**Hand-over after the visit to the transfer-line operator**

The customer runs press and machining lines and pays for every repair from its own workshop budget. It needs a pneumatic two-jaw gripper whose jaws swing flat out of the way, so that a part can be lowered straight between them. We expect to sell 500 a year.

**Work**
- Each jaw swings from upright to 90° open. The customer's fingers are cut to clamp with the jaws 4° inward of upright.
- There, at 5.5 bar, both jaws together grip with 3,200 N, measured 50.8 mm from the pivots. Anywhere in the swing they give at least 356 N.
- With the jaws upright, they hold a 5 kg part by friction (0.15, oily steel) with a margin of 2.5.
- Supply peaks reach 8.3 bar. In a crash, one jaw may see 5,300 N along its length.
- The host keeps the air on while a part is held.

**Room**
- Body within 115 mm across the jaws and 80 mm front to back, without fittings.
- 170 mm from base to jaw tips, 215 mm over the swinging jaws, 3.0 kg.

**Must fit**
- Base: four 5/16-18 screws on 79.4 × 44.45 mm, two 1/4 in dowels 79.4 mm apart on the centreline.
- Back: four 3/8-16 screws on 79.4 × 25.4 mm, centred 44.45 mm above the base, with two 1/4 in dowels 79.4 mm apart.
- Fingers: 25.4 mm key and two 3/8-24 screws 25.4 mm apart on each jaw's outer face.
- 1/8 NPT air fittings, and the customer's 1/4 in reed or Hall switches, fitted from outside.

**Duty and upkeep**
- Metal dust and oil mist; 800,000 grips a year, with one planned service.
- The fitters have hand tools and an arbor press. They want seals, bearings and pins from catalogues.

**Price:** up to about $900 each. Processes and suppliers are open.

# The design

## Two grip figures that pull apart

The clamping torque is 3,200 N × 50.8 mm = 163 N m for both jaws, or 81 N m each. The 356 N needed elsewhere is only 18 N m. So I need high leverage in the last few degrees and little before that.

| Drive | At 5.5 bar | Verdict |
|---|---|---|
| Rack and pinions, 20 mm pitch radius | 163 N m / 0.020 m = 8.1 kN, a 137 mm bore | Far beyond the 80 mm depth |
| Toggle that passes centre | Holds without air | Must be forced back out of lock; the host keeps the air on anyway |
| Toggle that stops short of centre | Leverage rises steeply near closing | Chosen |

The piston pulls a cross bar down. Two links flatten and push the jaws' heels outward, so the tips close. Both links hang on one bar, which keeps the jaws in step.

## The bore is set in mid-swing

The toggle is weakest near 45° open, where the piston moves 17.8 mm per radian of jaw. I allow 40 N for seal drag.

- A 2 in bore with a 15.85 mm rod pulls 1,006 N: (1,006 − 40) × 17.8 / 50.8 = 338 N. Too little.
- A 2-1/4 in bore (57.15 mm) pulls 1,302 N: (1,302 − 40) × 17.8 / 50.8 = 442 N, and about 430 N after friction in the links.

The stroke is 39.3 mm. A cycle uses about 4,933 mm² × 39.3 mm × 6.5 = 1.3 litres of free air.

## Where the toggle stops

The links are 24.13 mm between pins. The bar lands on the wall above the cylinder while they still slope 6.9°, so they never lock. The piston is then 0.7 mm above the end cap, and the cap's float can't shift the stop.

Under full grip the pins, eyes and bearings give. I estimate 0.24 mm along each link and set the bar's pins at ±21.57 mm to suit. Empty jaws therefore close to −4.7°, loaded ones to −4°. The bar then stands only about 0.05 mm above the wall, so more give lands it there and costs grip. An error of 0.04 mm changes the grip by roughly 10%, and the pins' position tolerances can exceed that, so the first grippers must be measured and the bar's pins and its stop reset to leave a margin.

Opening ends against a 4 mm rubber bumper under a centre block. The piston still has 1.2 mm below the cylinder roof for the rubber's squeeze.

## Pins, eyes and bearings

At the rated grip each link pushes 81.3 N m / 20.1 mm = 4.05 kN. The workpiece pushes the jaw outward as well, so a pivot takes 5.6 kN, or 2.8 kN per bearing.

- **Pivots:** catalogue drawn-cup needle bearings in the body, with 5/16 in hardened dowels pressed into the jaws. Taken from mid-bearing to mid-land, the pin bends with 2,820 N × 11.9 mm / 49.1 mm³ = 680 MPa. That lever is on the long side.
- **Links:** the same 12.7 mm cup would leave 0.6 mm of wall in a link end of 7 mm radius. The pins run directly in greased bronze eyes at 4,050 N / (7.92 × 12.0 mm) = 43 MPa.
- **Jaws:** at 8.3 bar, on the stop and without friction, the grip is about 6,400 N. At the lower finger screw, ignoring the keyway's ribs, a jaw bends with 3,200 N × 31.1 mm / 1,009 mm³ = 99 MPa. Steel is chosen for its pressed pins, threads and rubbing pads.

## One block for cylinder and jaws

A separate cylinder would add a joint, a seal and screws. I bore it into the body instead. Hard anodising gives the bore, guideways and cheeks a wearing surface; those faces are cut 0.03 mm oversize for it.

The price decides against a casting. A tool at, say, $40,000 over 1,000 bodies adds $40 each, and every bore still needs machining. At 500 a year, bar stock wins.

| Piece | Material | Process and what it asks |
|---|---|---|
| Body | aluminium 6061-T6 | Milled, bored, hard anodised; bearing seats in line through both cheeks |
| Centre block | aluminium 6061-T6 | Milled from two sides, hard anodised |
| Jaw (2) | alloy steel 42CrMo4 | Milled soft, hardened, ground, nickel plated; raised pads limit grinding |
| Toggle link (2) | phosphor bronze | Milled; both eyes reamed in one set-up |
| Cross bar | phosphor bronze | Milled; rounded fork roots for the cutter |
| Piston rod | stainless steel 303 | Turned, broached, ground |
| Piston | aluminium 6061-T6 | Turned; open grooves |
| End cap | aluminium 6061-T6 | Turned, drilled, hard anodised |
| Rod bush | phosphor bronze | Turned in one chucking, parted off |
| Bumper | rubber NBR | Die-cut from strip |

Seals, wear band, magnet ring, retaining ring, bearings, dowels and screws are bought.

## Air in, dirt out, switches outside

Two 1/8 NPT ports sit one above the other on the front. The lower opens the jaws, the upper closes them. Each meets the cylinder through a 2.5 mm drilling. The lower drilling enters a 58.4 mm bore, wider than the piston's, so the piston seal passes its edge untouched at assembly.

A check valve at the upper port would trap the supply's peaks, and so keep up to 8.3 bar in the cylinder and 1,965 N on the piston with the supply off. A 10-32 screw with an O-ring under its head therefore closes a 2.5 mm drilling from the left side into that port, behind its thread. Two turns with a hexagon key let the air out. The head lies sunk in the body.

The jaw slot is open to dust. A wiper lip on the rod seal keeps dirt out of the cylinder, but not off the links.

A magnet ring on the piston works switches in a T-slot on the front. The slot runs out at the base, where the leads leave. There is no wiring inside.

## Building it and opening it again

1. Fit the rod seal and press in its bush from below; press in the bearings and block dowels.
2. Pin bar, links and jaws together on the bench with greased eyes, and lower them into the slot.
3. Press the pivot pins through the bearings into the jaws.
4. Push piston and rod in from the base. A hexagon socket in the rod's lower end screws it into the bar.
5. Fit the end cap and its spiral ring, then the centre block with its bumper, and last the vent screw.

For piston and cap seals, the fitter prises out the ring, draws the cap by two 10-32 screws and unscrews the rod. The jaws stay in place. The rod seal costs more work, because its bush is pressed in.

## Check against the brief

| Target | Verdict |
|---|---|
| 3,200 N at 4° inward, 5.5 bar | To be tested: calculated to match with no margin, but it rests on the 0.24 mm estimate and the pins' tolerances |
| 356 N throughout | Met: about 430 N at the weakest point |
| 90° opening | Met: the bar reaches its bumper at 90° |
| 5 kg, margin 2.5 | Met: about 1,115 N upright × 0.15 / 49 N = 3.4 |
| 8.3 bar | Cylinder met: 0.83 MPa × 29.2 / 2.9 mm = 8 MPa behind the switch slot, and the end cap loads its ring groove with 2.2 kN / 151 mm² = 15 MPa. Full grip to be tested: frictionless, the link eyes see 86 MPa and the pivot pins up to 1,380 MPa, to be set against their maker's limit first |
| 5,300 N along a jaw | To be tested: with the rated grip on, 4.0 kN per bearing, but about 6.5 kN with the full grip at 8.3 bar; the bearings' static rating must be compared beforehand |
| Body 115 × 80 mm | Met: 101.6 × 69.85 mm |
| 170 mm high, 215 mm swing | Met: 153 mm with jaws closed, 192 mm at the widest |
| 3.0 kg | Met: the pieces add up to about 2.7 kg |
| Mounts, fingers, fittings | Nominal sizes met: base 79.4 × 44.45 mm, back 79.4 × 25.4 mm, key 25.4 mm, threads as asked. The dowel holes and keyway still need fit tolerances |
| Switches | To be tested for the magnet's field |
| Dust; 800,000 grips between services | To be tested: I plan to oil the eyes and shim the fingers at each planned service. The unsealed needle bearings need covers or regreasing; their life and the pivot pins' fatigue at 680 MPa have yet to be calculated |
| Hand tools, press, catalogue wear parts | Met for seals, bearings and pins; worn links, cross bars, rod bushes and bumpers are our own parts |
| $900 | Not costed, and quotes are needed before release; bar stock, the integral cylinder and bought bearings serve it |
| 500 a year | Met by the processes chosen; no casting or moulding tools |

Still open: the grip goes when the air goes, even through a burst hose. Where a dropped part would do harm, the host must hold the air with a pilot check valve at the upper port, and the trapped air must be vented before a fitter works on the jaws or opens the cylinder. The vent screw does this, but the grip goes with the air, so a held part must be propped first. Whether the host will have that valve is a question for the customer, not yet answered. Wear in the eyes lets the jaws close less far. Only 3.2 mm of aluminium lies outside each bearing seat, which shears at about 2,820 N / (2 × 3.2 × 14.3 mm) = 31 MPa at the rated grip, and at twice that at 8.3 bar without friction. This wall's bending and fatigue must be worked out too; if it is too weak, the body can grow 6.7 mm a side within the 115 mm.

design.py (build123d, millimetres) builds the pieces and their assembly, and ends with product, the parts list, where each made piece names the folder of its shop programs. Its other words: bodies: what moves as one, the first standing still; joins: how the copies of a body hold; joints: a tree, each at 0 in the pose drawn; flexible: thin and springy; stops: copies that meet at the end of a range; loops: pins that close a linkage; order: each copy with the way it comes from, and how far; show: about six seconds of the product at work; stands: false if it is held, hung or bolted down; mounted: what a wall, door or bench holds; part_of: the larger machine; yearly: how many are made in a year; spec: the ratings, loads, sizes and flows of such a product; drives: what moves each axis; tools: tool points with their payload; tolerances: datums, sizes and fits that matter, by piece. Part 1 of 2:

FILE: design.py
"""Pneumatic two-jaw 180 degree toggle gripper.

Air at the upper port drives the piston and cross bar down: the links flatten, spread the heels and close the jaws.
The cross bar lands on the dividing wall before the links lie level, so the toggle never locks and the grip needs air.
Air at the lower port lifts the cross bar against its bumper and swings the jaws flat.
"""
import math
from collections import namedtuple

from build123d import *


INCH = 25.4
EDGE = 0.3  # broken edges, and the lead-in of small holes
LEAD_IN = 0.5  # lead-in of bores and seats
SEAL_LEAD, SEAL_LEAD_ANGLE = 1.5, 20  # the cones that seals pass over
COAT = 0.03  # hard anodising closes a bore or slot by this much, so those that take it are cut oversize
DRILL_POINT, JIG_DRILL_POINT = 140, 118

Thread = namedtuple("Thread", "name d pitch drill")
UNF_10 = Thread("10-32 UNF", 4.826, 0.794, 4.1)
UNC_1_4 = Thread("1/4-20 UNC", 6.35, 1.27, 5.1)
UNC_5_16 = Thread("5/16-18 UNC", 7.938, 1.411, 6.6)
UNC_3_8 = Thread("3/8-16 UNC", 9.525, 1.588, 8.0)
UNF_3_8 = Thread("3/8-24 UNF", 9.525, 1.058, 8.5)
NPT_1_8 = Thread("1/8-27 NPT", 10.242, 0.941, 8.731)

# Body
BODY_W, BODY_D, BODY_H = 4 * INCH, 2.75 * INCH, 5 * INCH
PIVOT_X, PIVOT_Z = 1.625 * INCH, 3.875 * INCH
SLOT_FLOOR = 2.65 * INCH
WALL_HALF, WELL_R = 16, 10  # the dividing wall stands higher between the two heel wells
GUIDE_D, GUIDE_Y = 0.75 * INCH, 12  # half-round guideways in both cheeks
BORE, BORE_TOP = 2.25 * INCH, 63
CAP_SEAT_D, CAP_SEAT_Z = 2.375 * INCH, 4.4
CAP_BORE_D, CAP_BORE_Z = 58.4, 11.5  # wider than the piston's seal, which so passes the lower feed untouched
GLAND_D, GLAND_H, THROAT_D = 0.875 * INCH, 4.1, 19.5  # for a 5/8 x 7/8 in rod seal with wiper lip

# Ports: 1/8-27 NPT, ANSI B1.20.1; the 1 in 16 taper is drawn straight
PORT_X, PORT_Z = -1.1 * INCH, (0.375 * INCH, 2.23 * INCH)
PORT_THREAD, PORT_DEPTH = 10, 13
FEED_D, FEED_OFF, FEED_DEPTH = 2.5, 2.6, (7, 14)  # each feed starts square on the cone at its port's floor
FEED_TURN = (10, 80)  # from inward to upward: the lower enters above the cap's seal, the upper above the wear band's travel

# Vent: a self-sealing 10-32 socket cap screw, sunk in the left side, closes a drilling into the upper port behind its thread
VENT_Y = (PORT_THREAD + PORT_DEPTH) / 2 - BODY_D / 2
VENT_L, VENT_HEAD_D, VENT_HEAD_H = 0.25 * INCH, 0.3125 * INCH, 0.19 * INCH
VENT_BORE_D, VENT_BORE_DEPTH, VENT_THREAD = 9, 5.4, 7
VENT_SOCKET_AF, VENT_SOCKET_DEPTH = 0.15625 * INCH, 2.3

# T-slot for 1/4 in reed or Hall switches, with a drop-in window at its top
SWITCH_X, SWITCH_TOP, SWITCH_WINDOW = 0.4375 * INCH, 4 * INCH, 1 * INCH
SWITCH_MOUTH, SWITCH_HEAD, SWITCH_DEPTH = 5.2, 6.4, 3.8
SWITCH_LIP = 1

# Mounting patterns: four screws and two 1/4 in dowels on the base, and on the back
MOUNT_X = 3.125 * INCH / 2
BASE_MOUNT_Y, BASE_MOUNT_DEPTH = 1.75 * INCH / 2, 0.625 * INCH
BACK_MOUNT_Z, BACK_MOUNT_PITCH, BACK_MOUNT_DEPTH = 1.75 * INCH, 1 * INCH, 0.75 * INCH
MOUNT_DOWEL_D, MOUNT_DOWEL_DEPTH = 0.25 * INCH, 10
TAP_RUNOUT = 3  # pitches drilled past a blind thread

# Centre block, its 1/4-20 socket cap screws (ASME B18.3), dowels and bumper
BLOCK_W, BLOCK_H = 1 * INCH, 1 * INCH
SCREW_Y, SCREW_L, SCREW_HEAD_D, SCREW_HEAD_H = 1.1 * INCH, 1.25 * INCH, 0.375 * INCH, 0.25 * INCH
SCREW_CLEAR_D, SCREW_BORE_D, SCREW_BORE_DEPTH = 6.8, 11.1, 7.4
SCREW_THREAD = 16
SCREW_SOCKET_AF, SCREW_SOCKET_DEPTH = 0.1875 * INCH, 3.2
DOWEL_D, DOWEL_L, DOWEL_X, DOWEL_Y = 0.125 * INCH, 0.375 * INCH, 8.5, 24.5
DOWEL_PROUD, DOWEL_PLAY, DOWEL_SEAT_DEPTH, DOWEL_HOLE_DEPTH = 3.5, 0.03, 7.5, 5
DOWEL_SLOT_L, DOWEL_SLOT_W, DOWEL_SLOT_DEPTH = 1, DOWEL_D + 2 * DOWEL_PLAY, 4
POCKET_W = 20  # takes the cross bar's head when the jaws are open
BUMPER_W, BUMPER_L, BUMPER_T = 19.5, 38, 4

# Jaw: its origin is the pivot, x points outward and z to the tip
JAW_T, JAW_W, JAW_TIP, JAW_HEEL, JAW_EDGE = 0.75 * INCH, 1.25 * INCH, 2.125 * INCH, 1.1 * INCH, 0.4
KEY_W, KEY_DEPTH, KEY_L, KEY_R = 1 * INCH, 0.1 * INCH, 1.7 * INCH, 3.5  # keyway for the user's fingers
FINGER_FIRST, FINGER_PITCH = 0.35 * INCH, 1 * INCH  # 3/8-24 UNF finger screws
KEY_FILLET = 0.03 * INCH
FORK_W, FORK_ROOF = 13, 15.5
FORK_SLOPE = 35  # the roof rises inward to clear the link
HEEL_PIN_OUT, HEEL_PIN_DOWN = 0.1 * INCH, 0.825 * INCH
PAD_D, PAD_H, SIDE_PLAY = 18, 0.3, 0.05  # a ground thrust pad round the pivot runs on each cheek
PAD_Y = JAW_W / 2 + PAD_H
SLOT_W = 2 * PAD_Y + SIDE_PLAY + COAT

# Pivots: 5/16 in dowels (ASME B18.8.2) in B-59 full complement drawn cup needle bearings
PIVOT_PIN_D, PIVOT_PIN_L = 0.3125 * INCH, 2.5 * INCH
BEARING_OD, BEARING_L = 0.5 * INCH, 0.5625 * INCH
BEARING_SUNK = (BODY_D - PIVOT_PIN_L) / 2  # cups and pins lie flush with each other, close to the jaw
BEARING_WALL, BEARING_NEEDLES = 0.6, 17
BEARING_SEAT_D = BEARING_OD - 0.03  # near R7, as aluminium wants for a drawn cup
PRESS = 0.02  # holes for pressed dowels are this much under size
PIVOT_LAND, PIVOT_RELIEF_D = 7, 8.4  # the jaw grips its pin on two lands, so that pressing it in doesn't dent the cheek

# Toggle links: their reamed bronze eyes run on hardened undersize dowels, in molybdenum disulphide grease
LINK_R, LINK_W = 0.275 * INCH, 12.6
LINK_L = 0.95 * INCH
LINK_PIN_D, LINK_PIN_L = 0.312 * INCH, JAW_W  # as long as their forks are wide, so that the cheeks keep them in
LINK_EYE_D = 0.3135 * INCH  # the oversize 5/16 in reamer

# Cross bar: its origin lies between its two pins
BAR_W, BAR_EYE, BAR_CORNER, BAR_PRESS = LINK_PIN_L, 7, 3.5, 0.016  # the eyes reach BAR_EYE from their pins
BAR_HEAD, BAR_HEAD_W = 15.5, 18
BAR_NECK, BAR_NECK_W = 5.5, 5  # clears the centre block when the jaws are open
BAR_FORK_ROOT, BAR_FILLET, GUIDE_PLAY = 11, 3.3, 0.08
BAR_RECESS_D, BAR_RECESS_DEPTH = 18.5, 3.5  # takes the wiper lip and the rod's nose

# Piston rod: its origin is the shoulder on which the piston seats
ROD_D, ROD_LEAD = 15.85, 2
PILOT_D, PILOT_L, PILOT_DEPTH, PILOT_PLAY = 11, 2.5, 3, 0.03
RELIEF_D, RELIEF_W, STUD_CHAMFER = 7.9, 2.65, 0.8
TOP_STUD, LOW_STUD = 18.5, 15.2
ROD_SOCKET_AF, ROD_SOCKET_DEPTH, ROD_SOCKET_DRILL, ROD_SOCKET_DRILL_DEPTH = 4.84, 5, 4.8, 7

# Rod bush: its nose enters the gland and keeps the rod seal off the lead-in
BUSH_SEAT_D, BUSH_SEAT_L, BUSH_NOSE_D = 1 * INCH, 4, 22
BUSH_PRESS, BUSH_PLAY = 0.05, 0.1  # pressing takes up 0.03 of the play
BUSH_L = BUSH_SEAT_L + SEAL_LEAD

# Piston: its origin is its underside; from there follow magnet, seal and wear band, each in a groove of its own
PISTON_D, PISTON_H, PISTON_LAND, HUB_D, HUB_H, ROD_SEAT_DEPTH = 56.6, 0.5 * INCH, 1, 17, 4, 1.5
PISTON_GAP = 0.7  # over the end cap, when the cross bar has landed
STRIP_W, STRIP_GROOVE_W = 2.5, 2.6  # of magnet and wear band
MAGNET_GROOVE_D, MAGNET_T, MAGNET_GAP = 51.2, 2.5, 0.5
SEAL_GROOVE_W, SEAL_GROOVE_D = 3.5, 52.65  # for an AS568-137 O-ring
BAND_GROOVE_D, BAND_T, BAND_GAP = 54, 1.55, 2
SPANNER_X, SPANNER_D, SPANNER_DEPTH = 0.75 * INCH, 4.2, 4  # holes for a pin spanner
SEAL_GROOVE_Z = 2 * PISTON_LAND + STRIP_GROOVE_W
BAND_GROOVE_Z = SEAL_GROOVE_Z + SEAL_GROOVE_W + PISTON_LAND

# End cap, in the body's coordinates, and its single-turn spiral retaining ring for a 2-3/8 in bore
RING_Z, RING_T, RING_GROOVE_D, RING_GROOVE_W = 2, 0.031 * INCH, 2.437 * INCH, 0.039 * INCH
RING_SECTION, RING_GAP, RING_NOTCH = 4, 8, 3
CAP_D, CAP_FLANGE_D, CAP_FLOAT, CAP_TOP = 58.25, 60.15, 0.2, 9.1
CAP_BOSS_D, CAP_BOSS_Z = 42, 0.4
CAP_GROOVE_W, CAP_GROOVE_D = 2.4, 55.5  # for an AS568-034 O-ring
CAP_WELL_D, CAP_WELL_Z = 20, 5  # room for the piston's hub
CAP_PULL_X, CAP_PULL_DEPTH = 15.5, 4  # two blind 10-32 holes, by which it is drawn out
CAP_FLANGE_Z, CAP_GROOVE_Z = RING_Z + RING_T, CAP_SEAT_Z + SEAL_LEAD

# O-rings, bore and cord; the rod seal's height, its wiper's, and how far its lips are drawn into what they press on
PISTON_SEAL, CAP_SEAL = (52.07, 2.62), (53.7, 1.78)
ROD_SEAL_H, WIPER_H, LIP_PRESS = 3.9, 1.6, 0.3

# Jaw angles from upright, and the cylinder's ratings; loaded jaws give the full grip at RATED, empty ones run on to CLOSED
CLOSED, RATED, POSE, OPEN = -4.7, -4, -2.5, 90
GIVE = 0.24  # play and spring of pins, eyes and bearings along a link, which the toggle takes up at the full grip
WORKING_BAR, HIGHEST_BAR = 5.5, 8.3
FINGER_L, GRIP_RATED, GRIP_OPEN = 2 * INCH, 3200, 356  # rated grip of both jaws together at this finger length, in N
EYE_FRICTION, SEAL_DRAG = 0.08, 40  # of the links' greased eyes under load, and of both sliding seals in N
PULL_AREA = math.pi / 4 * (BORE ** 2 - ROD_D ** 2)


def heel_pin(angle):
    """x and z of the right jaw's heel pin."""
    c, s = math.cos(math.radians(angle)), math.sin(math.radians(angle))
    return PIVOT_X + HEEL_PIN_OUT * c - HEEL_PIN_DOWN * s, PIVOT_Z - HEEL_PIN_OUT * s - HEEL_PIN_DOWN * c


def rated_slope():
    """The links' slope, in radians, at which the working pressure gives the rated grip after friction."""
    x, z = heel_pin(RATED)
    leverage = GRIP_RATED * FINGER_L / (PULL_AREA * WORKING_BAR / 10 - SEAL_DRAG)
    thrust_line = math.atan((PIVOT_Z - z - EYE_FRICTION * LINK_PIN_D / 2) / (leverage + x - PIVOT_X))
    return thrust_line - math.asin(EYE_FRICTION * LINK_PIN_D / LINK_L)


BAR_PIN_X = round(heel_pin(RATED)[0] + GIVE - LINK_L * math.cos(rated_slope()), 2)


def link_slope(angle):
    """Degrees by which the links fall from the cross bar to the heels."""
    return math.degrees(math.acos((heel_pin(angle)[0] - BAR_PIN_X) / LINK_L))


def bar_height(angle):
    return heel_pin(angle)[1] + LINK_L * math.sin(math.radians(link_slope(angle)))


HEEL_X, HEEL_Z = heel_pin(POSE)
BAR_Z = bar_height(POSE)
WALL_TOP = round(bar_height(CLOSED) - BAR_EYE, 2)  # the closed stop
PISTON_Z = CAP_TOP + PISTON_GAP + BAR_Z - BAR_EYE - WALL_TOP
ROD_Z = PISTON_Z + PISTON_H - ROD_SEAT_DEPTH
ROD_L = round(BAR_Z - BAR_EYE + BAR_RECESS_DEPTH - ROD_Z, 2)
POCKET_DEPTH = round(bar_height(OPEN) + BAR_HEAD + BUMPER_T - BODY_H, 2)
GLAND_Z = BORE_TOP + BUSH_L
BAR_REACH = BAR_PIN_X + BAR_EYE
SEAL_TAPER = math.tan(math.radians(SEAL_LEAD_ANGLE))

# Lead-ins of the cap's seal, the piston's seal and the rod seal: the mouth's radius and height, and the bore's radius
SEAL_CONES = [(CAP_BORE_D / 2 + SEAL_LEAD * SEAL_TAPER, CAP_SEAT_Z, CAP_BORE_D / 2),
              (CAP_BORE_D / 2, CAP_BORE_Z, (BORE + COAT) / 2),
              (GLAND_D / 2 + SEAL_LEAD * SEAL_TAPER, BORE_TOP + BUSH_SEAT_L, GLAND_D / 2)]

PIVOTS = [(side * PIVOT_X, PIVOT_Z) for side in (1, -1)]
GUIDES = [(0, side * GUIDE_Y) for side in (1, -1)]
SCREWS = [(0, side * SCREW_Y) for side in (-1, 1)]
DOWELS = [(side * DOWEL_X, side * DOWEL_Y) for side in (-1, 1)]
BASE_MOUNTS = [(a * MOUNT_X, b * BASE_MOUNT_Y) for a, b in ((1, 1), (1, -1), (-1, -1), (-1, 1))]
BACK_MOUNTS = [(a * MOUNT_X, BACK_MOUNT_Z + b * BACK_MOUNT_PITCH / 2) for a, b in ((1, 1), (1, -1), (-1, -1), (-1, 1))]
FINGER_HOLES = [JAW_TIP - FINGER_FIRST - k * FINGER_PITCH for k in range(2)]
CAP_PULLS = [(side * CAP_PULL_X, 0, CAP_BOSS_Z) for side in (1, -1)]

ON = (Align.CENTER, Align.CENTER, Align.MIN)
UNDER = (Align.CENTER, Align.CENTER, Align.MAX)
LEFT, RIGHT, FRONT, BACK, DOWN, UP = (-1, 0, 0), (1, 0, 0), (0, -1, 0), (0, 1, 0), (0, 0, -1), (0, 0, 1)


def on_face(outward, *points):
    """Places for holes in a face that looks this way."""
    return Locations(*[Plane(point, z_dir=outward).location for point in points])


def point_length(d, point=DRILL_POINT):
    return d / 2 / math.tan(math.radians(point / 2))


def feed(z, turn):
    """Start and direction of the drilling from the port at this height into the cylinder."""
    slant, outward = math.radians(90 - DRILL_POINT / 2), Vector(1, 0, 0).rotate(Axis.Y, -turn)
    floor = PORT_DEPTH + point_length(NPT_1_8.drill - 2 * FEED_OFF) - BODY_D / 2
    return Vector(PORT_X, floor, z) + outward * FEED_OFF, Vector(BACK) * math.cos(slant) + outward * math.sin(slant)


FEEDS = [(*feed(z, turn), depth) for z, turn, depth in zip(PORT_Z, FEED_TURN, FEED_DEPTH)]


def drilled_depth(thread, depth):
    return round(depth + TAP_RUNOUT * thread.pitch, 1)


def bore(d, depth, lead_in=0.0):
    """A flat-bottomed or through hole at each place."""
    Cylinder(d / 2, depth, align=UNDER, mode=Mode.SUBTRACT)
    if lead_in:
        Cone(d / 2, d / 2 + lead_in, lead_in, align=UNDER, mode=Mode.SUBTRACT)


def drill(d, depth, lead_in=0.0, point=DRILL_POINT):
    """A blind hole that ends in the drill's point."""
    bore(d, depth, lead_in)
    with Locations((0, 0, -depth)):
        Cone(0, d / 2, point_length(d, point), align=UNDER, mode=Mode.SUBTRACT)


def tap(thread, depth, point=DRILL_POINT):
    drill(thread.drill, drilled_depth(thread, depth), point=point)
    bore(thread.d, depth, EDGE)


def make_body():
    front, cheek = -BODY_D / 2, SLOT_W / 2
    with BuildPart() as body:
        Box(BODY_W, BODY_D, BODY_H, align=ON)
        chamfer(body.edges(), EDGE)

        # jaw slot, heel wells and guideways
        with on_face(UP, *[(x, y, BODY_H) for x, y in GUIDES]):
            bore(GUIDE_D + COAT, BODY_H - WALL_TOP, LEAD_IN)
        with BuildSketch(Plane.YZ):
            Polygon((-cheek, WALL_TOP), (cheek, WALL_TOP), (cheek, BODY_H - LEAD_IN), (cheek + LEAD_IN, BODY_H),
                    (-cheek - LEAD_IN, BODY_H), (-cheek, BODY_H - LEAD_IN), align=None)
        extrude(amount=BODY_W / 2, both=True, mode=Mode.SUBTRACT)
        with BuildSketch(Plane.XY.offset(SLOT_FLOOR)):
            with GridLocations(2 * WALL_HALF + BODY_W, 0, 2, 1):
                RectangleRounded(BODY_W, SLOT_W, WELL_R)
        extrude(amount=WALL_TOP - SLOT_FLOOR, mode=Mode.SUBTRACT)

        # cylinder: ring groove, cap seat, cap bore, bore, bush seat, seal gland and the wiper's throat
        mouth, bush, gland_top = CAP_SEAT_D / 2, BUSH_SEAT_D / 2, GLAND_Z + GLAND_H
        to_cap_bore, to_bore, to_gland = [[(wide, z), (r, z + (wide - r) / SEAL_TAPER)] for wide, z, r in SEAL_CONES]
        with BuildSketch(Plane.XZ):
            Polygon((0, 0), (mouth + LEAD_IN, 0), (mouth, LEAD_IN), (mouth, RING_Z), (RING_GROOVE_D / 2, RING_Z),
                    (RING_GROOVE_D / 2, RING_Z + RING_GROOVE_W), (mouth, RING_Z + RING_GROOVE_W), (mouth, CAP_SEAT_Z),
                    *to_cap_bore, *to_bore, ((BORE + COAT) / 2, BORE_TOP),
                    (bush + EDGE, BORE_TOP), (bush, BORE_TOP + EDGE), (bush, BORE_TOP + BUSH_SEAT_L), *to_gland,
                    (GLAND_D / 2, gland_top), (THROAT_D / 2, gland_top), (THROAT_D / 2, WALL_TOP), (0, WALL_TOP), align=None)
        revolve(axis=Axis.Z, mode=Mode.SUBTRACT)

        # bearing seats, in line through both cheeks
        with on_face(FRONT, *[(x, front, z) for x, z in PIVOTS]):
            bore(BEARING_SEAT_D, BODY_D, EDGE)
        with on_face(BACK, *[(x, -front, z) for x, z in PIVOTS]):
            bore(BEARING_SEAT_D, EDGE, EDGE)

        # ports and their feed drillings
        with on_face(FRONT, *[(PORT_X, front, z) for z in PORT_Z]):
            drill(NPT_1_8.drill, PORT_DEPTH)
            bore(NPT_1_8.d, PORT_THREAD, EDGE)
        for start, along, depth in FEEDS:
            with on_face(-along, start - along):
                drill(FEED_D, depth + 1, point=JIG_DRILL_POINT)

        # vent of the upper port, and the seat of its screw
        with on_face(LEFT, (-BODY_W / 2, VENT_Y, PORT_Z[1])):
            drill(FEED_D, BODY_W / 2 + PORT_X)
            bore(VENT_BORE_D, VENT_BORE_DEPTH, EDGE)
        with on_face(LEFT, (VENT_BORE_DEPTH - BODY_W / 2, VENT_Y, PORT_Z[1])):
            tap(UNF_10, VENT_THREAD, JIG_DRILL_POINT)

        # switch slot
        with BuildSketch(Plane.XZ.offset(-front)):
            with Locations((SWITCH_X, SWITCH_TOP / 2 - SWITCH_HEAD)):
                Rectangle(SWITCH_MOUTH, SWITCH_TOP)
            with Locations((SWITCH_X, SWITCH_TOP - SWITCH_WINDOW / 2)):
                SlotOverall(SWITCH_WINDOW, SWITCH_HEAD, rotation=90)
        extrude(amount=-SWITCH_DEPTH, mode=Mode.SUBTRACT)
        with BuildSketch(Plane.XZ.offset(-front - SWITCH_LIP)):
            with Locations((SWITCH_X, SWITCH_TOP / 2 - SWITCH_HEAD)):
                Rectangle(SWITCH_HEAD, SWITCH_TOP)
        extrude(amount=SWITCH_LIP - SWITCH_DEPTH, mode=Mode.SUBTRACT)

        # screws and dowels of the centre block
        with on_face(UP, *[(x, y, BODY_H) for x, y in SCREWS]):
            tap(UNC_1_4, SCREW_THREAD)
        with on_face(UP, *[(x, y, BODY_H) for x, y in DOWELS]):
            drill(DOWEL_D - PRESS, DOWEL_SEAT_DEPTH, EDGE)

        # mounting patterns
        with on_face(DOWN, *[(x, y, 0) for x, y in BASE_MOUNTS]):
            tap(UNC_5_16, BASE_MOUNT_DEPTH)
        with on_face(DOWN, (MOUNT_X, 0, 0), (-MOUNT_X, 0, 0)):
            drill(MOUNT_DOWEL_D, MOUNT_DOWEL_DEPTH, EDGE)
        with on_face(BACK, *[(x, -front, z) for x, z in BACK_MOUNTS]):
            tap(UNC_3_8, BACK_MOUNT_DEPTH)
        with on_face(BACK, (MOUNT_X, -front, BACK_MOUNT_Z), (-MOUNT_X, -front, BACK_MOUNT_Z)):
            drill(MOUNT_DOWEL_D, MOUNT_DOWEL_DEPTH, EDGE)
    return body.part


def make_centre_block():
    with BuildPart() as block:
        Box(BLOCK_W, BODY_D, BLOCK_H, align=ON)
        chamfer(block.edges().filter_by_position(Axis.Z, 1, BLOCK_H), EDGE)
        with BuildSketch():
            SlotCenterToCenter(2 * GUIDE_Y, POCKET_W, rotation=90)
        extrude(amount=POCKET_DEPTH, mode=Mode.SUBTRACT)
        chamfer(block.faces().sort_by(Axis.Z)[0].inner_wires()[0].edges(), EDGE)
        with on_face(UP, *[(x, y, BLOCK_H) for x, y in SCREWS]):
            bore(SCREW_CLEAR_D, BLOCK_H)
            bore(SCREW_BORE_D, SCREW_BORE_DEPTH)
        # one round dowel hole, and one slot that points at it
        with on_face(DOWN, (*DOWELS[0], 0)):
            drill(DOWEL_D + DOWEL_PLAY, DOWEL_HOLE_DEPTH, EDGE)
        with BuildSketch():
            with Locations(DOWELS[1]):
                SlotCenterToCenter(DOWEL_SLOT_L, DOWEL_SLOT_W, rotation=math.degrees(math.atan2(DOWEL_Y, DOWEL_X)))
        extrude(amount=DOWEL_SLOT_DEPTH, mode=Mode.SUBTRACT)
    return block.part


def make_bumper():
    with BuildPart() as bumper:
        with BuildSketch():
            SlotOverall(BUMPER_L, BUMPER_W, rotation=90)
        extrude(amount=BUMPER_T)
    return bumper.part


def make_jaw():
    outer = JAW_T / 2
    with BuildPart() as jaw:
        with Locations((0, 0, -JAW_HEEL)):
            Box(JAW_T, JAW_W, JAW_HEEL + JAW_TIP, align=ON)
        chamfer(jaw.edges(), JAW_EDGE)

        # keyway, open at the tip, and the finger screws
        with BuildSketch(Plane.YZ.offset(outer)):
            with Locations((0, JAW_TIP)):
                RectangleRounded(KEY_W, 2 * KEY_L, KEY_R)
        extrude(amount=-KEY_DEPTH, mode=Mode.SUBTRACT)
        floor = jaw.faces().filter_by(Axis.X).sort_by(Axis.X)[-2]
        fillet(floor.edges().sort_by(Axis.Z)[:-1], KEY_FILLET)
        with on_face(RIGHT, *[(outer - KEY_DEPTH, 0, z) for z in FINGER_HOLES]):
            bore(UNF_3_8.d, JAW_T, EDGE)

        # fork for the link
        with BuildSketch(Plane.XZ):
            Polygon((-outer, -JAW_HEEL), (outer, -JAW_HEEL), (outer, -FORK_ROOF),
                    (-outer, JAW_T * math.tan(math.radians(FORK_SLOPE)) - FORK_ROOF), align=None)
        extrude(amount=FORK_W / 2, both=True, mode=Mode.SUBTRACT)

        # thrust pads, then pivot and heel pin from either side
        for side in (1, -1):
            with on_face((0, side, 0), (0, side * JAW_W / 2, 0)):
                Cone(PAD_D / 2, PAD_D / 2 - PAD_H, PAD_H, align=ON)
        for side in (1, -1):
            with on_face((0, side, 0), (0, side * PAD_Y, 0)):
                bore(PIVOT_PIN_D - PRESS, JAW_W, EDGE)
            with on_face((0, side, 0), (HEEL_PIN_OUT, side * JAW_W / 2, -HEEL_PIN_DOWN)):
                bore(LINK_PIN_D - PRESS, JAW_W, EDGE)
        Cylinder(PIVOT_RELIEF_D / 2, 2 * (PAD_Y - PIVOT_LAND), rotation=(90, 0, 0), mode=Mode.SUBTRACT)
    return jaw.part


def make_toggle_link():
    with BuildPart() as link:
        with BuildSketch():
            SlotCenterToCenter(LINK_L, 2 * LINK_R)
        extrude(amount=LINK_W / 2, both=True)
        chamfer(link.edges().filter_by(Axis.Z, reverse=True), EDGE)
        for side in (1, -1):
            with on_face((0, 0, side), *[(end * LINK_L / 2, 0, side * LINK_W / 2) for end in (1, -1)]):
                bore(LINK_EYE_D, LINK_W, EDGE)
    return link.part


def cross_bar_plan():
    """The two forks, and the round-ended tongue that runs in the guideways, with a relief in each of its roots."""
    r = (GUIDE_D - GUIDE_PLAY) / 2
    root = math.degrees(math.asin((BAR_W / 2 - GUIDE_Y) / r))
    relief = Vector(0, GUIDE_Y) + Vector(r + BAR_FILLET, 0).rotate(Axis.Z, root)
    with BuildSketch() as plan:
        Rectangle(2 * BAR_REACH, BAR_W)
        SlotCenterToCenter(2 * GUIDE_Y, 2 * r, rotation=90)
        with GridLocations(2 * relief.X, 2 * relief.Y, 2, 2):
            Circle(BAR_FILLET, mode=Mode.SUBTRACT)
        with GridLocations(2 * (BAR_FORK_ROOT + BAR_REACH), 0, 2, 1):
            RectangleRounded(2 * BAR_REACH, FORK_W, BAR_FILLET, mode=Mode.SUBTRACT)
    return plan.sketch


def make_cross_bar():
    head, eye = BAR_HEAD_W / 2, BAR_HEAD_W / 2 + BAR_NECK_W
    with BuildPart() as bar:
        extrude(cross_bar_plan().moved(Location((0, 0, -BAR_EYE))), amount=BAR_EYE + BAR_HEAD)
        chamfer(bar.edges().group_by(Axis.Z)[0], LEAD_IN)  # it enters the guideways with this face
        with BuildSketch(Plane.XZ) as side_view:
            Polygon((0, -BAR_EYE), (BAR_REACH, -BAR_EYE), (BAR_REACH, BAR_EYE), (eye, BAR_EYE), (eye, BAR_NECK),
                    (head, BAR_NECK), (head, BAR_HEAD), (0, BAR_HEAD), align=None)
            chamfer(side_view.vertices().group_by(Axis.X)[-1], BAR_CORNER)
            mirror(about=Plane.YZ)
        extrude(amount=GUIDE_Y + GUIDE_D, both=True, mode=Mode.INTERSECT)
        with on_face(DOWN, (0, 0, -BAR_EYE)):
            bore(UNF_3_8.d, BAR_EYE + BAR_HEAD)
            bore(BAR_RECESS_D, BAR_RECESS_DEPTH, EDGE)
        with on_face(DOWN, (0, 0, BAR_RECESS_DEPTH - BAR_EYE)):
            bore(PILOT_D, PILOT_DEPTH, EDGE)
        with on_face(FRONT, (BAR_PIN_X, -BAR_W / 2, 0), (-BAR_PIN_X, -BAR_W / 2, 0)):
            bore(LINK_PIN_D - BAR_PRESS, BAR_W, EDGE)
    return bar.part


def make_piston_rod():
    r, stud, relief, pilot = ROD_D / 2, UNF_3_8.d / 2, RELIEF_D / 2, (PILOT_D - PILOT_PLAY) / 2
    nose, top = r - ROD_LEAD * SEAL_TAPER, ROD_L + TOP_STUD
    with BuildPart() as rod:
        with BuildSketch(Plane.XZ):
            Polygon((0, -LOW_STUD), (stud - STUD_CHAMFER, -LOW_STUD), (stud, STUD_CHAMFER - LOW_STUD), (stud, -RELIEF_W),
                    (relief, -RELIEF_W), (relief, 0), (r - EDGE, 0), (r, EDGE), (r, ROD_L - ROD_LEAD), (nose, ROD_L),
                    (pilot, ROD_L), (pilot, ROD_L + PILOT_L - EDGE), (pilot - EDGE, ROD_L + PILOT_L), (relief, ROD_L + PILOT_L),
                    (relief, ROD_L + PILOT_L + RELIEF_W), (stud, ROD_L + PILOT_L + RELIEF_W), (stud, top - STUD_CHAMFER),
                    (stud - STUD_CHAMFER, top), (0, top), align=None)
        revolve(axis=Axis.Z)
        # 3/16 in hexagon socket, by which it is screwed into the cross bar
        with on_face(DOWN, (0, 0, -LOW_STUD)):
            drill(ROD_SOCKET_DRILL, ROD_SOCKET_DRILL_DEPTH)
        with BuildSketch(Plane.XY.offset(-LOW_STUD)):
            RegularPolygon(ROD_SOCKET_AF / 2, 6, major_radius=False)
        extrude(amount=ROD_SOCKET_DEPTH, mode=Mode.SUBTRACT)
    return rod.part


def groove(z, width, floor_d, outer_d):
    """An outside groove in a turned piece's half section."""
    with Locations((floor_d / 2, z)):
        Rectangle((outer_d - floor_d) / 2, width, align=Align.MIN, mode=Mode.SUBTRACT)


def make_piston():
    r, hub = PISTON_D / 2, HUB_D / 2
    with BuildPart() as piston:
        with BuildSketch(Plane.XZ):
            Polygon((0, -HUB_H), (hub - LEAD_IN, -HUB_H), (hub, LEAD_IN - HUB_H), (hub, 0), (r - EDGE, 0), (r, EDGE),
                    (r, PISTON_H - EDGE), (r - EDGE, PISTON_H), (0, PISTON_H), align=None)
            groove(PISTON_LAND, STRIP_GROOVE_W, MAGNET_GROOVE_D, BORE)
            groove(SEAL_GROOVE_Z, SEAL_GROOVE_W, SEAL_GROOVE_D, BORE)
            groove(BAND_GROOVE_Z, STRIP_GROOVE_W, BAND_GROOVE_D, BORE)
        revolve(axis=Axis.Z)
        with on_face(UP, (0, 0, PISTON_H)):
            bore(UNF_3_8.d, PISTON_H + HUB_H)
            bore(ROD_D + PILOT_PLAY, ROD_SEAT_DEPTH, EDGE)
        with on_face(DOWN, (SPANNER_X, 0, 0), (-SPANNER_X, 0, 0)):
            drill(SPANNER_D, SPANNER_DEPTH, point=JIG_DRILL_POINT)
    return piston.part


def make_end_cap():
    r, flange, boss, flange_top = CAP_D / 2, CAP_FLANGE_D / 2, CAP_BOSS_D / 2, CAP_SEAT_Z - CAP_FLOAT
    with BuildPart() as cap:
        with BuildSketch(Plane.XZ):
            Polygon((0, CAP_BOSS_Z), (boss - LEAD_IN, CAP_BOSS_Z), (boss, CAP_BOSS_Z + LEAD_IN), (boss, CAP_FLANGE_Z),
                    (flange, CAP_FLANGE_Z), (flange, flange_top), (r, flange_top), (r, CAP_TOP - EDGE), (r - EDGE, CAP_TOP),
                    (CAP_WELL_D / 2, CAP_TOP), (CAP_WELL_D / 2, CAP_WELL_Z), (0, CAP_WELL_Z), align=None)
            groove(CAP_GROOVE_Z, CAP_GROOVE_W, CAP_GROOVE_D, CAP_BORE_D)
        revolve(axis=Axis.Z)
        with on_face(DOWN, *CAP_PULLS):
            tap(UNF_10, CAP_PULL_DEPTH, JIG_DRILL_POINT)
    return cap.part


def make_rod_bush():
    with BuildPart() as bush:
        Cylinder((BUSH_SEAT_D + BUSH_PRESS) / 2, BUSH_SEAT_L, align=ON)
        chamfer(bush.edges().filter_by(GeomType.CIRCLE), EDGE)
        Cylinder(BUSH_NOSE_D / 2, BUSH_L, align=ON)
        chamfer(bush.edges().sort_by(Axis.Z)[-1], EDGE)
        for way, z in ((UP, BUSH_L), (DOWN, 0)):
            with on_face(way, (0, 0, z)):
                bore(ROD_D + BUSH_PLAY, BUSH_L, EDGE)
    return bush.part


# Bought parts


def make_bearing_cup():
    with BuildPart() as cup:
        Cylinder(BEARING_OD / 2, BEARING_L)
        fillet(cup.edges().filter_by(GeomType.CIRCLE), 1.2 * BEARING_WALL)
        Cylinder(BEARING_OD / 2 - BEARING_WALL, BEARING_L - 2 * BEARING_WALL, mode=Mode.SUBTRACT)
        Cylinder(PIVOT_PIN_D / 2 + BEARING_WALL, BEARING_L, mode=Mode.SUBTRACT)  # the lips keep the needles in
    return cup.part


def make_bearing_needles():
    needle = (BEARING_OD - PIVOT_PIN_D) / 2 - BEARING_WALL
    middle, room = (PIVOT_PIN_D + needle) / 2, BEARING_L - 2 * BEARING_WALL
    with BuildPart() as needles:
        Cylinder(middle + 0.25 * needle, room - 1.6)
        Cylinder(middle - 0.2 * needle, room, mode=Mode.SUBTRACT)
        with PolarLocations(middle, BEARING_NEEDLES):
            Cylinder(needle / 2 - 0.01, room - 0.2)
    return needles.part


def dowel(d, length):
    """A hardened dowel about its middle, with the lead at -z and the crown at +z."""
    with BuildPart() as pin:
        Cylinder(d / 2, length)
        chamfer(pin.edges().sort_by(Axis.Z)[0], 0.06 * d)
        fillet(pin.edges().sort_by(Axis.Z)[-1], 0.08 * d)
    return pin.part


def make_pivot_pin():
    return dowel(PIVOT_PIN_D, PIVOT_PIN_L)


def make_link_pin():
    return dowel(LINK_PIN_D, LINK_PIN_L)


def make_block_dowel():
    return dowel(DOWEL_D, DOWEL_L)


def split_ring(outer_d, inner_d, height, gap=0.0):
    with BuildPart() as ring:
        with BuildSketch():
            Circle(outer_d / 2)
            Circle(inner_d / 2, mode=Mode.SUBTRACT)
            if gap:
                Rectangle(outer_d, gap, align=(Align.MIN, Align.CENTER), mode=Mode.SUBTRACT)
        extrude(amount=height / 2, both=True)
    return ring.part


def make_wear_band():
    return split_ring(BAND_GROOVE_D + 2 * BAND_T, BAND_GROOVE_D, STRIP_W, BAND_GAP)


def make_magnet_ring():
    return split_ring(MAGNET_GROOVE_D + 2 * MAGNET_T, MAGNET_GROOVE_D, STRIP_W, MAGNET_GAP)


def o_ring(cord, groove_d, bore_d):
    """An O-ring as stretched into its gland."""
    with BuildPart() as ring:
        Torus((groove_d + bore_d) / 4, cord / 2)
    return ring.part


def make_piston_seal():
    return o_ring(PISTON_SEAL[1], SEAL_GROOVE_D, BORE)


def make_cap_seal():
    return o_ring(CAP_SEAL[1], CAP_GROOVE_D, CAP_BORE_D)


def make_rod_seal():
    """A U-cup whose heel lies on z = 0, its lips toward the air below and its wiper above."""
    r, w, h = ROD_D / 2, (GLAND_D - ROD_D) / 2, ROD_SEAL_H
    with BuildPart() as seal:
        with BuildSketch(Plane.XZ):
            Polygon((r + 0.5 * w, -0.45 * h), (r + 0.7 * w, -h), (r + 0.9 * w, -h), (r + w + LIP_PRESS, -0.8 * h), (r + 0.95 * w, -0.4 * h),
                    (r + 0.95 * w, 0), (r + 0.5 * w, 0), (r + 0.15 * w, WIPER_H), (r - LIP_PRESS, WIPER_H), (r + 0.1 * w, 0),
                    (r + 0.1 * w, -0.4 * h), (r - LIP_PRESS, -0.8 * h), (r + 0.1 * w, -h), (r + 0.3 * w, -h), align=None)
        revolve(axis=Axis.Z)
    return seal.part


def make_retaining_ring():
    outer = RING_GROOVE_D / 2
    with BuildPart() as ring:
        with BuildSketch():
            Circle(outer)
            Circle(outer - RING_SECTION, mode=Mode.SUBTRACT)
            Rectangle(RING_GAP, 2 * outer, align=(Align.CENTER, Align.MAX), mode=Mode.SUBTRACT)
            with Locations((0, -outer)):
                RectangleRounded(RING_GAP + 2 * RING_NOTCH, 1.2 * RING_SECTION, RING_NOTCH / 2, mode=Mode.SUBTRACT)  # notches to prise it out by
        extrude(amount=RING_T)
    return ring.part


def make_block_screw():
    with BuildPart() as screw:
        Cylinder(SCREW_HEAD_D / 2, SCREW_HEAD_H, align=ON)
        Cylinder(UNC_1_4.d / 2, SCREW_L, align=UNDER)
        chamfer(screw.edges().group_by(Axis.Z)[-1] + screw.edges().group_by(Axis.Z)[0], LEAD_IN)
        with BuildSketch(Plane.XY.offset(SCREW_HEAD_H)):
            RegularPolygon(SCREW_SOCKET_AF / 2, 6, major_radius=False)
        extrude(amount=-SCREW_SOCKET_DEPTH, mode=Mode.SUBTRACT)
    return screw.part


def make_vent_screw():
    with BuildPart() as screw:
        Cylinder(VENT_HEAD_D / 2, VENT_HEAD_H, align=ON)
        Cylinder(UNF_10.d / 2, VENT_L, align=UNDER)
        chamfer(screw.edges().group_by(Axis.Z)[-1] + screw.edges().group_by(Axis.Z)[0], EDGE)
        with BuildSketch(Plane.XY.offset(VENT_HEAD_H)):
            RegularPolygon(VENT_SOCKET_AF / 2, 6, major_radius=False)
        extrude(amount=-VENT_SOCKET_DEPTH, mode=Mode.SUBTRACT)
    return screw.part

if __name__ == "__main__":
    jaw, link = make_jaw(), make_toggle_link()
    cup, needles, pivot_pin, link_pin = make_bearing_cup(), make_bearing_needles(), make_pivot_pin(), make_link_pin()
    screw, block_dowel = make_block_screw(), make_block_dowel()

    along_y = Rot(90, 0, 0)
    sides = [Rot(0, 0, 0), Rot(0, 0, 180)]
    jaws = [side * Location((PIVOT_X, 0, PIVOT_Z), (0, POSE, 0)) for side in sides]
    links = [side * Location(((BAR_PIN_X + HEEL_X) / 2, 0, (BAR_Z + HEEL_Z) / 2), (0, link_slope(POSE), 0)) * along_y for side in sides]
    bearings = [Pos(x, end * (BODY_D / 2 - BEARING_SUNK - BEARING_L / 2), z) * along_y for x, z in PIVOTS for end in (-1, 1)]
    link_pins = [Pos(side * x, 0, z) * along_y for x, z in ((BAR_PIN_X, BAR_Z), (HEEL_X, HEEL_Z)) for side in (1, -1)]

    assembly = Compound(children=[
        Pos(0, 0, 0) * make_body(),  # Body-1
        Pos(0, 0, BODY_H) * make_centre_block(),  # Centre block-1
        Pos(0, 0, BODY_H + POCKET_DEPTH - BUMPER_T) * make_bumper(),  # Bumper-1
        *[Pos(x, y, BODY_H + BLOCK_H - SCREW_BORE_DEPTH) * screw for x, y in SCREWS],  # Block screw
        *[Pos(x, y, BODY_H + DOWEL_PROUD - DOWEL_L / 2) * block_dowel for x, y in DOWELS],  # Block dowel
        *[place * jaw for place in jaws],  # Jaw
        *[Pos(x, 0, z) * along_y * pivot_pin for x, z in PIVOTS],  # Pivot pin
        *[place * cup for place in bearings],  # Needle bearing cup
        *[place * needles for place in bearings],  # Needle bearing needles
        *[place * link for place in links],  # Toggle link
        *[place * link_pin for place in link_pins],  # Link pin
        Pos(0, 0, BAR_Z) * make_cross_bar(),  # Cross bar-1
        Pos(0, 0, ROD_Z) * make_piston_rod(),  # Piston rod-1
        Pos(0, 0, PISTON_Z) * make_piston(),  # Piston-1
        Pos(0, 0, PISTON_Z + SEAL_GROOVE_Z + SEAL_GROOVE_W / 2) * make_piston_seal(),  # Piston seal-1
        Pos(0, 0, PISTON_Z + PISTON_LAND + STRIP_GROOVE_W / 2) * make_magnet_ring(),  # Magnet ring-1
        Pos(0, 0, PISTON_Z + BAND_GROOVE_Z + STRIP_GROOVE_W / 2) * make_wear_band(),  # Wear band-1
        Pos(0, 0, BORE_TOP) * make_rod_bush(),  # Rod bush-1
        Pos(0, 0, GLAND_Z + GLAND_H) * make_rod_seal(),  # Rod seal-1
        Pos(0, 0, 0) * make_end_cap(),  # End cap-1
        Pos(0, 0, CAP_GROOVE_Z + CAP_GROOVE_W / 2) * make_cap_seal(),  # Cap seal-1
        Pos(0, 0, RING_Z) * make_retaining_ring(),  # Retaining ring-1
        Pos(VENT_BORE_DEPTH - BODY_W / 2, VENT_Y, PORT_Z[1]) * Rot(0, -90, 0) * make_vent_screw(),  # Vent screw-1
    ])


def thread(kind, male, start, end):
    return {"male": male, "d": kind.d, "pitch": kind.pitch, "from": start, "to": end}


def numbered(name, *numbers):
    return [f"{name}-{n}" for n in numbers]


ALUMINIUM, ANODISED = "aluminium 6061-T6", "#4d4d4b anodised aluminium"
BRONZE = "phosphor bronze"
NEEDLE_BEARING = "full complement drawn cup needle bearing B-59, 5/16 x 1/2 x 9/16 in"
HARD_PIN = {"material": "hardened steel, 60 HRC", "finish": "ground steel"}
NITRILE = {"material": "rubber NBR", "finish": "black rubber"}
TO_CLOSED, TO_OPEN = WALL_TOP + BAR_EYE - BAR_Z, bar_height(OPEN) - BAR_Z
LEVERAGE = (bar_height(CLOSED + 0.001) - bar_height(CLOSED)) / math.radians(0.001)  # of the toggles at the closed stop, in mm a radian
GRIP_HIGHEST = round(PULL_AREA * HIGHEST_BAR / 10 * LEVERAGE / FINGER_L, -1)  # there, at the highest pressure and with no friction
TIP = [PIVOT_X + JAW_TIP * math.sin(math.radians(POSE)), 0, PIVOT_Z + JAW_TIP * math.cos(math.radians(POSE))]

# Supply: filtered air from the host's 5/2 valve, 5.5 bar (8.3 at most), about 1.3 litres a cycle. The lower port opens, the upper closes.
# The host keeps the air on while a part is held, by a pilot check valve where a dropped part would do harm.
# The vent screw lets out the air that such a valve traps.
# There is no wiring inside: the optional switches read the piston's magnet from the T-slot, and none is fitted.
product = {
    "name": "Pneumatic two-jaw 180 degree toggle gripper",
    "yearly": 500,
    "pieces": {
        "Body": {"folder": "body", "material": ALUMINIUM, "finish": ANODISED},
        "Centre block": {"folder": "centre_block", "material": ALUMINIUM, "finish": ANODISED},
        "Jaw": {"folder": "jaw", "material": "alloy steel 42CrMo4", "finish": "nickel"},
        "Toggle link": {"folder": "toggle_link", "material": BRONZE, "finish": "bronze"},
        "Cross bar": {"folder": "cross_bar", "material": BRONZE, "finish": "bronze",
                      "threads": [thread(UNF_3_8, False, [0, 0, BAR_RECESS_DEPTH + PILOT_DEPTH - BAR_EYE], [0, 0, BAR_HEAD])]},
        "Piston rod": {"folder": "piston_rod", "material": "stainless steel 303", "finish": "ground stainless steel",
                       "threads": [thread(UNF_3_8, True, [0, 0, -LOW_STUD], [0, 0, -RELIEF_W]),
                                   thread(UNF_3_8, True, [0, 0, ROD_L + TOP_STUD], [0, 0, ROD_L + PILOT_L + RELIEF_W])]},
        "Piston": {"folder": "piston", "material": ALUMINIUM, "finish": "aluminium",
                   "threads": [thread(UNF_3_8, False, [0, 0, PISTON_H - ROD_SEAT_DEPTH], [0, 0, -HUB_H])]},
        "End cap": {"folder": "end_cap", "material": ALUMINIUM, "finish": ANODISED},
        "Rod bush": {"folder": "rod_bush", "material": "phosphor bronze", "finish": "bronze"},
        "Bumper": {"folder": "bumper", **NITRILE},
        "Needle bearing cup": {"bought": NEEDLE_BEARING, "material": "case-hardened sheet steel", "finish": "bright steel", "grams": 2.9},
        "Needle bearing needles": {"bought": NEEDLE_BEARING, "material": "bearing steel 100Cr6", "finish": "ground steel", "grams": 4.2},
        "Pivot pin": {"bought": "hardened dowel pin 5/16 x 2-1/2 in, ASME B18.8.2", **HARD_PIN, "finish": "blackened steel", "grams": 24.6},
        "Link pin": {"bought": "hardened undersize dowel pin 0.312 x 1-1/4 in, ground within 0.0001 in", **HARD_PIN, "grams": 12.3},
        "Block dowel": {"bought": "hardened dowel pin 1/8 x 3/8 in, ASME B18.8.2", **HARD_PIN, "grams": 0.6},
        "Block screw": {"bought": "socket head cap screw 1/4-20 x 1-1/4 in, ASME B18.3, with thread lock patch", "material": "alloy steel",
                        "finish": "blackened steel", "grams": 9.8, "threads": [thread(UNC_1_4, True, [0, 0, 0], [0, 0, -SCREW_L])]},
        "Vent screw": {"bought": "self-sealing socket head cap screw 10-32 x 1/4 in, with an NBR O-ring under its head", "material": "stainless steel",
                       "finish": "bright steel", "grams": 2.3, "threads": [thread(UNF_10, True, [0, 0, 0], [0, 0, -VENT_L])]},
        "Piston seal": {"bought": "O-ring AS568-137, {} x {} mm".format(*PISTON_SEAL), **NITRILE, "grams": 1.1},
        "Cap seal": {"bought": "O-ring AS568-034, {} x {} mm".format(*CAP_SEAL), **NITRILE, "grams": 0.5},
        "Rod seal": {"bought": "pneumatic U-cup rod seal with wiper lip, 5/8 x 7/8 x 5/32 in", **NITRILE, "grams": 0.9},
        "Wear band": {"bought": "split piston wear band for a 2-1/4 in bore, 2.5 x 1.55 mm", "material": "PTFE", "finish": "brown plastic",
                      "grams": 1.9, "flexible": True},
        "Magnet ring": {"bought": "split rubber-bonded neodymium piston magnet ring, 2.5 x 2.5 mm, Br 0.55 T, magnetised along its axis",
                        "material": "rubber NBR filled with neodymium powder", "finish": "black rubber", "grams": 5.3},
        "Retaining ring": {"bought": "single-turn spiral internal retaining ring for a 2-3/8 in bore, groove 2.437 x 0.039 in", "material": "spring steel",
                           "finish": "blackened spring steel", "grams": 4.3},
    },
    "bodies": {
        "body": ["Body-1"],
        "piston": ["Piston-1", "Piston rod-1", "Cross bar-1", "Piston seal-1", "Magnet ring-1", "Wear band-1", *numbered("Link pin", 1, 2)],
        "right jaw": ["Jaw-1", "Pivot pin-1", "Link pin-3", *numbered("Needle bearing needles", 1, 2)],
        "left jaw": ["Jaw-2", "Pivot pin-2", "Link pin-4", *numbered("Needle bearing needles", 3, 4)],
        "right link": ["Toggle link-1"],
        "left link": ["Toggle link-2"],
    },
    "joins": [
        *[[copy, "Body-1", "press"] for copy in [*numbered("Needle bearing cup", 1, 2, 3, 4), *numbered("Block dowel", 1, 2), "Rod bush-1"]],
        ["Pivot pin-1", "Jaw-1", "press"], ["Pivot pin-2", "Jaw-2", "press"],
        ["Link pin-1", "Cross bar-1", "press"], ["Link pin-2", "Cross bar-1", "press"],
        ["Link pin-3", "Jaw-1", "press"], ["Link pin-4", "Jaw-2", "press"],
        ["Bumper-1", "Centre block-1", "glue"],
        ["Retaining ring-1", "Body-1", "snap"],
    ],
    "joints": [
        {"name": "piston", "type": "slide", "on": "body", "moves": "piston", "at": [0, 0, BAR_Z], "axis": UP, "range": [TO_CLOSED, TO_OPEN]},
        {"name": "right jaw", "type": "hinge", "on": "body", "moves": "right jaw", "at": [PIVOT_X, 0, PIVOT_Z], "axis": BACK, "range": [CLOSED - POSE, OPEN - POSE]},
        {"name": "left jaw", "type": "hinge", "on": "body", "moves": "left jaw", "at": [-PIVOT_X, 0, PIVOT_Z], "axis": FRONT, "range": [CLOSED - POSE, OPEN - POSE]},
        {"name": "right link", "type": "hinge", "on": "piston", "moves": "right link", "at": [BAR_PIN_X, 0, BAR_Z], "axis": BACK},
        {"name": "left link", "type": "hinge", "on": "piston", "moves": "left link", "at": [-BAR_PIN_X, 0, BAR_Z], "axis": FRONT},
    ],
    "loops": [
        {"between": ["right link", "right jaw"], "at": [HEEL_X, 0, HEEL_Z], "axis": BACK},
        {"between": ["left link", "left jaw"], "at": [-HEEL_X, 0, HEEL_Z], "axis": BACK},
    ],
    "stops": [
        {"joint": "piston", "at": TO_CLOSED, "between": ["Cross bar-1", "Body-1"]},
        {"joint": "piston", "at": TO_OPEN, "between": ["Cross bar-1", "Bumper-1"]},
    ],
    "drives": [{"joint": "piston", "by": ["Body-1", "Piston-1"], "rated": round(PULL_AREA * WORKING_BAR / 10),
                "peak": round(PULL_AREA * HIGHEST_BAR / 10), "speed": 160}],  # pulling, at working and at highest pressure; the host's throttles set the speed
    "tools": [{"on": "Jaw-1", "at": TIP, "payload_kg": 5}],
    "order": [  # seals, guideways, thrust pads and needles are greased as they go in
        {"put": ["Body-1"]},
        {"put": ["Rod seal-1"], "from": DOWN, "travel": 80},
        {"put": ["Rod bush-1"], "from": DOWN, "travel": 80},
        # one stepped mandrel, whose shoulder lands on the body's face, sets the four cups and later both pivot pins
        *[{"put": [f"Needle bearing cup-{n}", f"Needle bearing needles-{n}"], "from": FRONT if n % 2 else BACK, "travel": 20} for n in (1, 2, 3, 4)],
        {"put": numbered("Block dowel", 1, 2), "from": UP, "travel": 12},
        # the links' eyes are packed with molybdenum disulphide grease; the link pins are pressed flush, until a flat ram lands on the face
        {"group": "linkage", "steps": [
            {"put": ["Cross bar-1"]},
            {"put": ["Toggle link-1"], "from": RIGHT, "travel": 20},
            {"put": ["Link pin-1"], "from": FRONT, "travel": 40},
            {"put": ["Toggle link-2"], "from": LEFT, "travel": 20},
            {"put": ["Link pin-2"], "from": FRONT, "travel": 40},
            {"put": ["Jaw-1"], "from": UP, "travel": 35},
            {"put": ["Link pin-3"], "from": FRONT, "travel": 40},
            {"put": ["Jaw-2"], "from": UP, "travel": 35},
            {"put": ["Link pin-4"], "from": FRONT, "travel": 40},
        ]},
        {"put": ["@linkage"], "from": UP, "travel": 70},  # held by both jaws' tips; a slip pin through each back bearing then keeps its jaw on the axis
        {"put": numbered("Pivot pin", 1, 2), "from": FRONT, "travel": 70},
        {"group": "piston", "steps": [  # the seal is stretched over the land, and the split rings are sprung in from the side
            {"put": ["Piston-1"]},
            {"put": ["Piston rod-1"], "from": UP, "travel": 20},
            {"put": ["Piston seal-1"], "from": DOWN, "travel": 15},
            {"put": ["Magnet ring-1"], "from": DOWN, "travel": 12},
            {"put": ["Wear band-1"], "from": UP, "travel": 80},
        ]},
        {"put": ["@piston"], "from": DOWN, "travel": 100},  # and screwed into the cross bar by its socket
        {"group": "cap", "steps": [{"put": ["End cap-1"]}, {"put": ["Cap seal-1"], "from": UP, "travel": 8}]},
        {"put": ["@cap"], "from": DOWN, "travel": 15},
        {"put": ["Retaining ring-1"], "from": DOWN, "travel": 8},
        {"group": "block", "steps": [{"put": ["Centre block-1"]}, {"put": ["Bumper-1"], "from": DOWN, "travel": 20}]},
        {"put": ["@block"], "from": UP, "travel": 30},
        {"put": numbered("Block screw", 1, 2), "from": UP, "travel": 45},
        {"put": ["Vent screw-1"], "from": LEFT, "travel": 15},
    ],
    "show": [
        {"move": {"piston": TO_OPEN}, "seconds": 1.6},
        {"move": {"piston": TO_CLOSED}, "seconds": 1.6},
        {"move": {"piston": TO_OPEN}, "seconds": 1.3},
        {"move": {"piston": 0}, "seconds": 1.5},
    ],
    "stands": False,
    "mounted": ["Body-1"],
    "part_of": "robot arm or transfer unit",
